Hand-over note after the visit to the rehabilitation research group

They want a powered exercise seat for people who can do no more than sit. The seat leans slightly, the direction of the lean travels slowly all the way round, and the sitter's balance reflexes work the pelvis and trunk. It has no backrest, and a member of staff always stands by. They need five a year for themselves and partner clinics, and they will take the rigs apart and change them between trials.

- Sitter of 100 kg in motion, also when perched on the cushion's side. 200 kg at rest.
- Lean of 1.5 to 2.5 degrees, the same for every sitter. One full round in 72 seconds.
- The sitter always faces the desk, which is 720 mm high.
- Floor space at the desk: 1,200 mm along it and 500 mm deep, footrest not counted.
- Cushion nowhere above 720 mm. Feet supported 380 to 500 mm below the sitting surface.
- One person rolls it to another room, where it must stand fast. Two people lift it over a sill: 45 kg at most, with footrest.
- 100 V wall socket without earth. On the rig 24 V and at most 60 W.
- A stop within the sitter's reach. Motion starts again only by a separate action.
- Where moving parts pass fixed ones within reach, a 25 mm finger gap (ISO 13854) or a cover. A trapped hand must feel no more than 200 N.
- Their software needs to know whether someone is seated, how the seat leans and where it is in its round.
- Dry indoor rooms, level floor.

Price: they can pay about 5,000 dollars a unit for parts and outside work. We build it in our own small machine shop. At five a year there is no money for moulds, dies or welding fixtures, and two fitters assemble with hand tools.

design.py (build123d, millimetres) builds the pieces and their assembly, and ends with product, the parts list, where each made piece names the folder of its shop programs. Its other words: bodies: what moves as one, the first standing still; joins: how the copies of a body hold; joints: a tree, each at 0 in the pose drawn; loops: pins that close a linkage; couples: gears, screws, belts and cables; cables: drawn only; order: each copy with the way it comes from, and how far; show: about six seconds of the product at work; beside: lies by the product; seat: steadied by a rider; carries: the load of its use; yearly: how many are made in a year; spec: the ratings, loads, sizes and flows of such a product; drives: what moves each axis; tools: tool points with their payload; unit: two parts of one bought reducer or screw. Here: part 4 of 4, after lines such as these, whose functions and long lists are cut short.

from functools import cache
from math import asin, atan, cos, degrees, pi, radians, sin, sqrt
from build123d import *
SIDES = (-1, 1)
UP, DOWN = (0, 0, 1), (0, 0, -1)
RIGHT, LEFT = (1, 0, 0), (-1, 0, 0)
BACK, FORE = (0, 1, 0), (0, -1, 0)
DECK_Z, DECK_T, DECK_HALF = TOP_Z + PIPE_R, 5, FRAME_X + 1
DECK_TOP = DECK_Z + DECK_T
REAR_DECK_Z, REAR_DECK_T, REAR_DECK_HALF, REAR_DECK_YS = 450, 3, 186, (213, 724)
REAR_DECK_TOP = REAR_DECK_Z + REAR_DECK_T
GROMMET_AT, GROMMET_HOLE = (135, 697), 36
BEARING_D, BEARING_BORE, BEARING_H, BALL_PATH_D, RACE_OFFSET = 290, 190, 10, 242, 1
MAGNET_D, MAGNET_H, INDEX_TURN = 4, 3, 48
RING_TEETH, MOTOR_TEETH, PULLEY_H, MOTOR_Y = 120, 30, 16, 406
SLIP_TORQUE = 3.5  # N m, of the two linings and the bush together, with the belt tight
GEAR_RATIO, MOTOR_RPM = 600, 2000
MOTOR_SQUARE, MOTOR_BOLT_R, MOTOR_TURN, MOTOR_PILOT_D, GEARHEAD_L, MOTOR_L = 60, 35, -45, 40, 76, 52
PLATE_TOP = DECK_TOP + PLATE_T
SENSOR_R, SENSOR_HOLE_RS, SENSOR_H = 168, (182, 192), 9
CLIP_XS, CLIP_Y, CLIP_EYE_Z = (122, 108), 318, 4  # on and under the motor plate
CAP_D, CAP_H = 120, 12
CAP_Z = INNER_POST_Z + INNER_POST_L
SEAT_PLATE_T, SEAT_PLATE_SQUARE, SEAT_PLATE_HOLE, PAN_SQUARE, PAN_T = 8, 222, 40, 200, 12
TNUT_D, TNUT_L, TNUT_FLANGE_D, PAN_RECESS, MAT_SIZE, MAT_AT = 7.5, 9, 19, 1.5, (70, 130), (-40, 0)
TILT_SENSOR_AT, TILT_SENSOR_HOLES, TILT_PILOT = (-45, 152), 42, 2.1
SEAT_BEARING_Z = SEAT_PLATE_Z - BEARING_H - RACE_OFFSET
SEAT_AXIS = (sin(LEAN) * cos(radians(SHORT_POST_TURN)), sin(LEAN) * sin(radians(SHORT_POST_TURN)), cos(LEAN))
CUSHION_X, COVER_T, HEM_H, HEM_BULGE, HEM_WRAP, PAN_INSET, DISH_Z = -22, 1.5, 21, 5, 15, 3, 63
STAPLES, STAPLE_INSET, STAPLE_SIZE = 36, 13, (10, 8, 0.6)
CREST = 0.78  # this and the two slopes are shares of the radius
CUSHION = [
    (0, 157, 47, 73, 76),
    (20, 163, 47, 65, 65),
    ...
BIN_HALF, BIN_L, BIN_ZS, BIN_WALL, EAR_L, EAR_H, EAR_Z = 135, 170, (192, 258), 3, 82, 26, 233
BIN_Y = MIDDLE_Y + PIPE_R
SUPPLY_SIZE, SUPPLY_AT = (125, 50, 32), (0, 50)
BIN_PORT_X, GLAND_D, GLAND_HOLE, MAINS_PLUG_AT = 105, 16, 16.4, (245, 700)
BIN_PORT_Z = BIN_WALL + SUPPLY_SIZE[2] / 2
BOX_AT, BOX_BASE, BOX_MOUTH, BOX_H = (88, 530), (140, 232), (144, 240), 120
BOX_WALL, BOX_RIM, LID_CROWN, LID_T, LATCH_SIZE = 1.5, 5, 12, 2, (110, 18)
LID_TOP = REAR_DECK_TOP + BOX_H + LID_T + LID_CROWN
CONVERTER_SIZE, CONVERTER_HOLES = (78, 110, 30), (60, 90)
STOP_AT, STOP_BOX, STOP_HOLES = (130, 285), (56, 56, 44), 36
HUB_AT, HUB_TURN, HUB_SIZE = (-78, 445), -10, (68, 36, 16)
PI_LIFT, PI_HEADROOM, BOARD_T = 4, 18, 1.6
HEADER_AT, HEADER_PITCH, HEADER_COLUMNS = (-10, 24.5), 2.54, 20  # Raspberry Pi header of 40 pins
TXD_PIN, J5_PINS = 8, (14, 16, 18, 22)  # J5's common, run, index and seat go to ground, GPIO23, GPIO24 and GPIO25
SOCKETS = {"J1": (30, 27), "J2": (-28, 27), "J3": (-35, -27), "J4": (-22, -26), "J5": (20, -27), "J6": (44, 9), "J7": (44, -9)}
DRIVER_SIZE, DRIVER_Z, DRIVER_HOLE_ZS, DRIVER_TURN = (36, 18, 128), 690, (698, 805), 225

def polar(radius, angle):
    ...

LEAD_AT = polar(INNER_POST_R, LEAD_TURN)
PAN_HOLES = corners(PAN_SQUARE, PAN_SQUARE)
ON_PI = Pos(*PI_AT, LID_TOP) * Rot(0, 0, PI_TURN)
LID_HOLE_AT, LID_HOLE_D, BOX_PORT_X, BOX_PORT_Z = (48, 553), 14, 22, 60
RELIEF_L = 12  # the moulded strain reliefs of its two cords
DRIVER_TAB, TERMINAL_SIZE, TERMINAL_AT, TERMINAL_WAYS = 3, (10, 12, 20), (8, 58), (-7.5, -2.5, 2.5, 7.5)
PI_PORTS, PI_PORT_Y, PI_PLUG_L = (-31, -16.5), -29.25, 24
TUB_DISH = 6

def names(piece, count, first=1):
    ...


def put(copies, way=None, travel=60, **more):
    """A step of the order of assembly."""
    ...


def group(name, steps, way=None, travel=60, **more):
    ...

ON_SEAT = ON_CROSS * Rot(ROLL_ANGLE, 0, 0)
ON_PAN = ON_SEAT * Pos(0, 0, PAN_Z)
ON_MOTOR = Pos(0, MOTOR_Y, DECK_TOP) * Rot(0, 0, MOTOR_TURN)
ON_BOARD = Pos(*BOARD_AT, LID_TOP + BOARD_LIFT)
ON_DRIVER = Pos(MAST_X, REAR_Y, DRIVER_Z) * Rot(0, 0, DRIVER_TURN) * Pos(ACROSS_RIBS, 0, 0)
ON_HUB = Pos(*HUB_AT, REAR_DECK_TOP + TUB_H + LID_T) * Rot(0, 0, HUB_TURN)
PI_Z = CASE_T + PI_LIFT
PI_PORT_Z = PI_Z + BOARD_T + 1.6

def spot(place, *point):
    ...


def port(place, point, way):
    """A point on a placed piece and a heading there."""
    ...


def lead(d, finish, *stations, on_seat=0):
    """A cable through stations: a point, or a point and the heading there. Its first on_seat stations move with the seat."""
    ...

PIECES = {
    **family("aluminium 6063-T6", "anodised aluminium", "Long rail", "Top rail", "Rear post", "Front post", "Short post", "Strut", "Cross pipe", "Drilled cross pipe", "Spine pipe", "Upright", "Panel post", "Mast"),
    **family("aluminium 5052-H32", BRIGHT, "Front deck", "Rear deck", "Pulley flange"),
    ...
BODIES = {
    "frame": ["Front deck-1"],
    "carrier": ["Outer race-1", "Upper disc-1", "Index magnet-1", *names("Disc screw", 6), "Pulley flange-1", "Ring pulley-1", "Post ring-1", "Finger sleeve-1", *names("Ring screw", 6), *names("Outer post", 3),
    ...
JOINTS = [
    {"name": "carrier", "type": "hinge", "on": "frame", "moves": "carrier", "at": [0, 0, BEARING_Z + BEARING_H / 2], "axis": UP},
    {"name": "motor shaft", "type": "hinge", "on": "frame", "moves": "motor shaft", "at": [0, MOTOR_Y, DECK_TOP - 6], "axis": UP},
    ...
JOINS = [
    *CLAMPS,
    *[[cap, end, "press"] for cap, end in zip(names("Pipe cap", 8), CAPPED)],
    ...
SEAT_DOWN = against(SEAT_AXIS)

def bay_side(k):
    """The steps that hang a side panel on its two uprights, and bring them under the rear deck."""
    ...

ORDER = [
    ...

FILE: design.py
    *[put(names(piece, 2, 2 * k + 1), (s, 0, 0)) for piece in ("Knob clamp", "Knob", "Knob screw") for k, s in enumerate(SIDES)],
    *group("bay cover", [put("Rear deck-1"), put("Grommet-1", UP, 20), put(["Stop box-1", "Stop button-1"], UP), put("White box-1", UP), put("Converter-1", UP, 140), put(names("Box screw", 6), DOWN, 20),
                         *bay_side(0), *bay_side(1), put(names("Rear deck screw", 4), UP, 25)], UP, 220),
    *group("cushion", [put("Seat pan-1"), put(names("Tee nut", 4), SEAT_AXIS, 20), put("Seat mat-1", SEAT_AXIS, 20), put("Seat foam-1", SEAT_AXIS),
                       *group("cover", [put("Seat cover-1"), put("Side band-1", LEFT, 240), put("Front band-1", RIGHT, 140), put("Seat hem-1", SEAT_DOWN)], SEAT_AXIS, 150), put(names("Staple", STAPLES), SEAT_DOWN, 15),
                       put("Tilt sensor-1", SEAT_DOWN, 20), put(names("Tilt sensor screw", 2), SEAT_DOWN, 20)], SEAT_AXIS),
    *[put(f"Pan screw-{k}", path=[[25 * v for v in SEAT_DOWN], [0, 0, -10], [x, y, 0]]) for k, (x, y) in enumerate(PAN_HOLES, 1)],
    *group("computer", [put("White lid-1"), put("Case plate-1", UP), put(names("Case foot screw", 4), DOWN, 25), put(names("Computer spacer", 4), UP), put(["Computer-1", *names("Computer plug", 2)], UP), put(names("Case pillar", 4), UP),
                        put("Case lid-1", UP), put(names("Case lid screw", 4), UP, 15), put(names("Board pillar", 4), UP), put(names("Board screw", 4), DOWN, 15),
                        put("Interface board-1", UP), put(names("Board screw", 4, 5), UP, 15)], UP, 30),
    put("Tub-1", UP, 140), put("Tub lid-1", UP), put("USB hub-1", UP), put("Pot-1", UP, 140),
    put("Tag-1", FORE, 20), put("Mains plug-1", UP, 30), put("Crate-1", UP),
    *group("footrest top", [put("Footrest plate-1"), put(names("Footrest rib", 4), DOWN)], UP),
]


def socket(name, way):
    """A cable's end at one of the board's connectors: the two terminal blocks open toward +y, the others upward."""
    x, y = SOCKETS[name]
    return port(ON_BOARD, (x, y + 4.6, BOARD_T + 4) if name in ("J1", "J2") else (x, y, BOARD_T + 6), way)


def through_deck(dx, dy):
    return [((GROMMET_AT[0] + dx, GROMMET_AT[1] + dy, z), UP) for z in (REAR_DECK_Z - 15, REAR_DECK_Z + 60)]


def through_port(dx, way, dz=0):
    ys = (BOX_AT[1] - BOX_MOUTH[1] / 2 - 6, BOX_AT[1] - BOX_MOUTH[1] / 2 + 10)
    return [((BOX_AT[0] + BOX_PORT_X + dx, y, REAR_DECK_TOP + BOX_PORT_Z + dz), way) for y in ys[::way[1]]]


def through_lid(dy):
    return [((LID_HOLE_AT[0], LID_HOLE_AT[1] + dy, z), UP) for z in (LID_TOP - 25, LID_TOP + 25)]


def header(pin, way):
    """A cable's end on a pin of the computer's header; the even pins stand along the board's edge."""
    column, row = divmod(pin - 1, 2)
    x, y = HEADER_AT[0] + HEADER_PITCH * (column - (HEADER_COLUMNS - 1) / 2), HEADER_AT[1] + HEADER_PITCH * (row - 0.5)
    return port(ON_PI, (x, y, PI_Z + BOARD_T + 8.5), way)


def computer_plug(k):
    return port(ON_PI, (PI_PORTS[k], PI_PORT_Y - PI_PLUG_L, PI_PORT_Z), BACK)


def from_supply(s):
    y, z = BIN_Y + SUPPLY_AT[1], BIN_ZS[0] + BIN_PORT_Z
    return [((s * (SUPPLY_SIZE[0] / 2 + RELIEF_L), y, z), (s, 0, 0)), ((s * BIN_PORT_X, y + 32, z), BACK), ((s * BIN_PORT_X, BIN_Y + BIN_L + 25, z), BACK)]


def at_converter(dx):
    return (BOX_AT[0] + dx, BOX_AT[1] + CONVERTER_SIZE[1] / 2 - 8, REAR_DECK_TOP + BOX_WALL + CONVERTER_SIZE[2] + 12), UP


DRIVER_PLUG_X = DRIVER_SIZE[1] + 5
WRAP_TOP, WRAP_WAY = (43, -6, 44), (0.7, -0.25, -1)
HUB_PLUG = (HUB_SIZE[0] / 2 + 22, -6, 10.5 - TUB_DISH)
BLACK = "black rubber"

# Rails
#   100 V mains, 0.6 A: plug, sheathed cord, gland, and a fused class II adapter in the plastic bin, so the frame needs no earth.
#     The plug is wired on after the cord is through its gland.
#   24 V, 1.2 A of the adapter's 2.5 A: to J1 of the interface board, then its slow 1.6 A fuse.
#   24 V switched, under 0.5 A at the driver's limit: relay K1 to J2, then the wrapped bundle to the motor driver on the mast.
#     Its four wires are the driver's supply and its enable input, two to each pole of J2.
#   5 V, 2 A of the converter's 3 A: J4 to the converter in the white box, then to the computer, which feeds the hub and the serial adapter.
# Loads and inputs
#   Motor and its Hall sensors: the thick black cable from the driver. There is no brake and no fan.
#   Stop button: J3, in series with K1's coil; K1 holds itself in and needs the board's start key anew after a stop.
#   Index switch: J6, and seat mat: J7, each through an optocoupler to J5 and the computer's header.
#   These leads are sheathed pairs, and no plug fits another's socket: the stop has a latched Micro-Fit, the converter a VH, the index a PH, and the mat an XH.
#   Tilt sensor: USB, through the hub. Driver commands: RS-485, through the serial adapter, whose lead takes header pins 6, 8, 10 and 17; the case's lid covers pin 1.
CABLES = [
    lead(6, BLACK, *from_supply(1), (140, 560, 175), (200, 600, 120), (238, 625, 45), ((MAINS_PLUG_AT[0], MAINS_PLUG_AT[1] - 18, 9), BACK)),

    lead(4, BLACK, *from_supply(-1), (-60, 560, 275), (90, 690, 350), *through_deck(-5, 6), (128, 690, 580), socket("J1", FORE)),
    lead(8, BLACK, port(ON_MOTOR, (MOTOR_SQUARE / 2 + 6, 0, -GEARHEAD_L - 17), RIGHT), ((62, 362, 252), (1, 0, 0.4)), ((96, 405, 280), (0.2, 1, 0.3)), (125, 560, 320), (142, 670, 365), *through_deck(7, 0), (122, 695, 575), (94, 699, 630),
         (76, 708, 695), port(ON_DRIVER, (DRIVER_PLUG_X + 4, -13, 50), UP), port(ON_DRIVER, (DRIVER_PLUG_X, -9, 80), UP)),
    # Four wires, drawn as one cable where they run in their spiral wrap
    *[lead(1.6, colour, port(ON_DRIVER, (DRIVER_SIZE[1] + TERMINAL_SIZE[0], TERMINAL_AT[0], TERMINAL_AT[1] + z), RIGHT), port(ON_DRIVER, (WRAP_TOP[0], WRAP_TOP[1] - z / 2.5, WRAP_TOP[2]), WRAP_WAY))
      for z, colour in zip(TERMINAL_WAYS, ("#6a4a6a plastic", "#8a5a3a plastic", "#d8483c plastic", "#e8d040 plastic"))],
    lead(10, "white plastic", port(ON_DRIVER, WRAP_TOP, WRAP_WAY), (66, 698, 716), (44, 697, 684), (28, 694, 648), (34, 684, 614), socket("J2", (0.3, -1, 0))),
    lead(2, "white plastic", port(ON_DRIVER, (DRIVER_SIZE[1], 28, 92), RIGHT), port(ON_DRIVER, (DRIVER_SIZE[1] + 16, 18, 86), FORE), port(ON_DRIVER, (DRIVER_SIZE[1] + 6, 7, 79), LEFT)),
    lead(2, "#d8b44a plastic", port(ON_DRIVER, (12, DRIVER_SIZE[0] / 2 + 14, 62), DOWN), (130, 690, 700), (108, 630, 665), (84, 560, 645), header(TXD_PIN, DOWN)),
    *[lead(1.6, colour, port(ON_BOARD, (SOCKETS["J5"][0] + 2.5 * k - 3.75, SOCKETS["J5"][1], BOARD_T + 6), UP), (96 + 3.5 * k, 561, 640 + 5 * k), header(J5_PINS[k], DOWN))
      for k, colour in enumerate(("black plastic", "#e8d040 plastic", "#a070b0 plastic", "#8a5a3a plastic"))],
    lead(3, BLACK, ((STOP_AT[0], STOP_AT[1] + STOP_BOX[1] / 2, REAR_DECK_TOP + 22), BACK), (120, 360, 496), *through_port(0, BACK, -3.5), (75, 520, 535), *through_lid(-3), ((50, 565, 630), BACK), socket("J3", DOWN)),
    lead(3, BLACK, at_converter(-12), (62, 566, 530), *through_lid(3), ((59, 568, 626), (1, 1, 0)), socket("J4", DOWN)),
    lead(3, BLACK, at_converter(12), ((104, 545, 526), (0.1, -1, 0)), *through_port(-3, FORE, 2), ((98, 383, 550), UP), (104, 414, 591), computer_plug(0)),
    # The video lead is kept in the white box until a monitor is wanted
    lead(3, BLACK, ((BOX_AT[0] + BOX_PORT_X, BOX_AT[1] - CONVERTER_SIZE[1] / 2 - 20, REAR_DECK_TOP + BOX_WALL), UP), *through_port(3, FORE, 2), ((112, 382, 552), UP), (116, 416, 592), computer_plug(1)),
    lead(4, BLACK, port(ON_HUB, HUB_PLUG, (1, 0, 0.3)), (25, 425, 595), (110, 438, 604), (178, 500, 612), (172, 540, 606), port(ON_PI, (44.5, -1, PI_Z + BOARD_T + 8), LEFT)),
    lead(4, BLACK, port(ON_PAN, (TILT_SENSOR_AT[0], TILT_SENSOR_AT[1] + 12, -6), BACK), (-55, 235, 517), (-82, 320, 510), (-145, 378, 535), (-180, 415, 583), (-165, 448, 585), port(ON_HUB, (-HUB_PLUG[0], *HUB_PLUG[1:]), (1, 0, -0.2)), on_seat=1),
    lead(3, BLACK, ((*polar(SENSOR_R + 30, INDEX_TURN), PLATE_TOP + 5), (*polar(1, INDEX_TURN), 0.2)), (135, 180, 360), (122, 250, 358), ((CLIP_XS[0], CLIP_Y, PLATE_TOP + CLIP_EYE_Z), BACK), (112, 480, 362), (122, 660, 385), *through_deck(-7, -3),
         (130, 680, 600), ((134, 640, 640), FORE), socket("J6", DOWN)),
    lead(3, BLACK, port(ON_PAN, (*LEAD_AT, PAN_T - PAN_RECESS), DOWN), port(ON_PAN, (*LEAD_AT, -SEAT_PLATE_T - 2), DOWN), ((*LEAD_AT, CAP_Z + CAP_H + 2), DOWN), ((*LEAD_AT, DECK_Z - 8), DOWN),
         ((-5, 0, 288), BACK), (60, 200, 288), ((CLIP_XS[1], CLIP_Y - 8, DECK_TOP - CLIP_EYE_Z), BACK), ((CLIP_XS[1], CLIP_Y + 8, DECK_TOP - CLIP_EYE_Z), BACK), (100, 480, 318), (125, 660, 370), *through_deck(-2, -9), (140, 672, 605), ((139, 630, 650), FORE), socket("J7", DOWN), on_seat=2),
]

CARRIER_TORQUE = SLIP_TORQUE * RING_TEETH / MOTOR_TEETH
BOLSTER_Y = CREST * max(radius for _, radius, *_ in CUSHION)  # where a sitter perches in getting on

product = {
    "name": "Powered tilting exercise seat",
    "yearly": 5,
    "pieces": PIECES,
    "bodies": BODIES,
    "joins": JOINS,
    "joints": JOINTS,
    # The seat bearing, whose races are screwed to the swash ring and to the seat plate
    "loops": [{"between": ["carrier", "seat"], "at": spot(ON_SEAT, 0, 0, SEAT_BEARING_Z + (BEARING_H + RACE_OFFSET) / 2), "axis": SEAT_AXIS}],
    "couples": [{"follows": "motor shaft", "drive": "carrier", "between": ["Motor pulley-1", "Ring pulley-1"], "belt": "Belt-1"},
                {"follows": "rotor", "drive": "motor shaft", "ratio": GEAR_RATIO, "between": ["Gearhead input-1", "Gearhead output-1"], "unit": True}],
    # A sitter of 100 kg needs 4 N m at 50 mm off centre, and 11 N m on the side bolster. The limiter slips at 14 N m, which is 140 N at a post, and lets a hand turn the posts back.
    # Behind it the driver's limit holds the gearbox to 7.7 N m; it is set 0.23 A above what the gearmotor draws with the belt off.
    "drives": [{"joint": "carrier", "by": ["Motor stator-1", "Motor rotor-1"], "rated": CARRIER_TORQUE, "peak": CARRIER_TORQUE, "speed": MOTOR_RPM * 6 / GEAR_RATIO * MOTOR_TEETH / RING_TEETH}],
    "tools": [{"on": "Seat plate-1", "at": spot(ON_PAN, 0, 0, DISH_Z), "payload_kg": 100}],
    "cables": CABLES,
    "order": ORDER,
    "show": [{"move": {"carrier": 360}, "seconds": 6, "steady": True}],
    "carries": [{"on": ["Seat cover-1"], "newtons": 1000}],
    "seat": "Seat cover-1",
    "beside": ["Crate-1", "Footrest plate-1", *names("Footrest rib", 4), "Mains plug-1"],
    "spec": {"grams": 33000, "volts": 24, "watts": 60,
             "loads": [{"on": "Seat plate-1", "newtons": 2000, "way": DOWN}, {"on": "Seat pan-1", "newtons": 1000, "way": DOWN, "at": spot(ON_PAN, 0, -BOLSTER_Y, PAN_T)},
                       {"joint": "carrier", "newton_metres": 20}]},
}
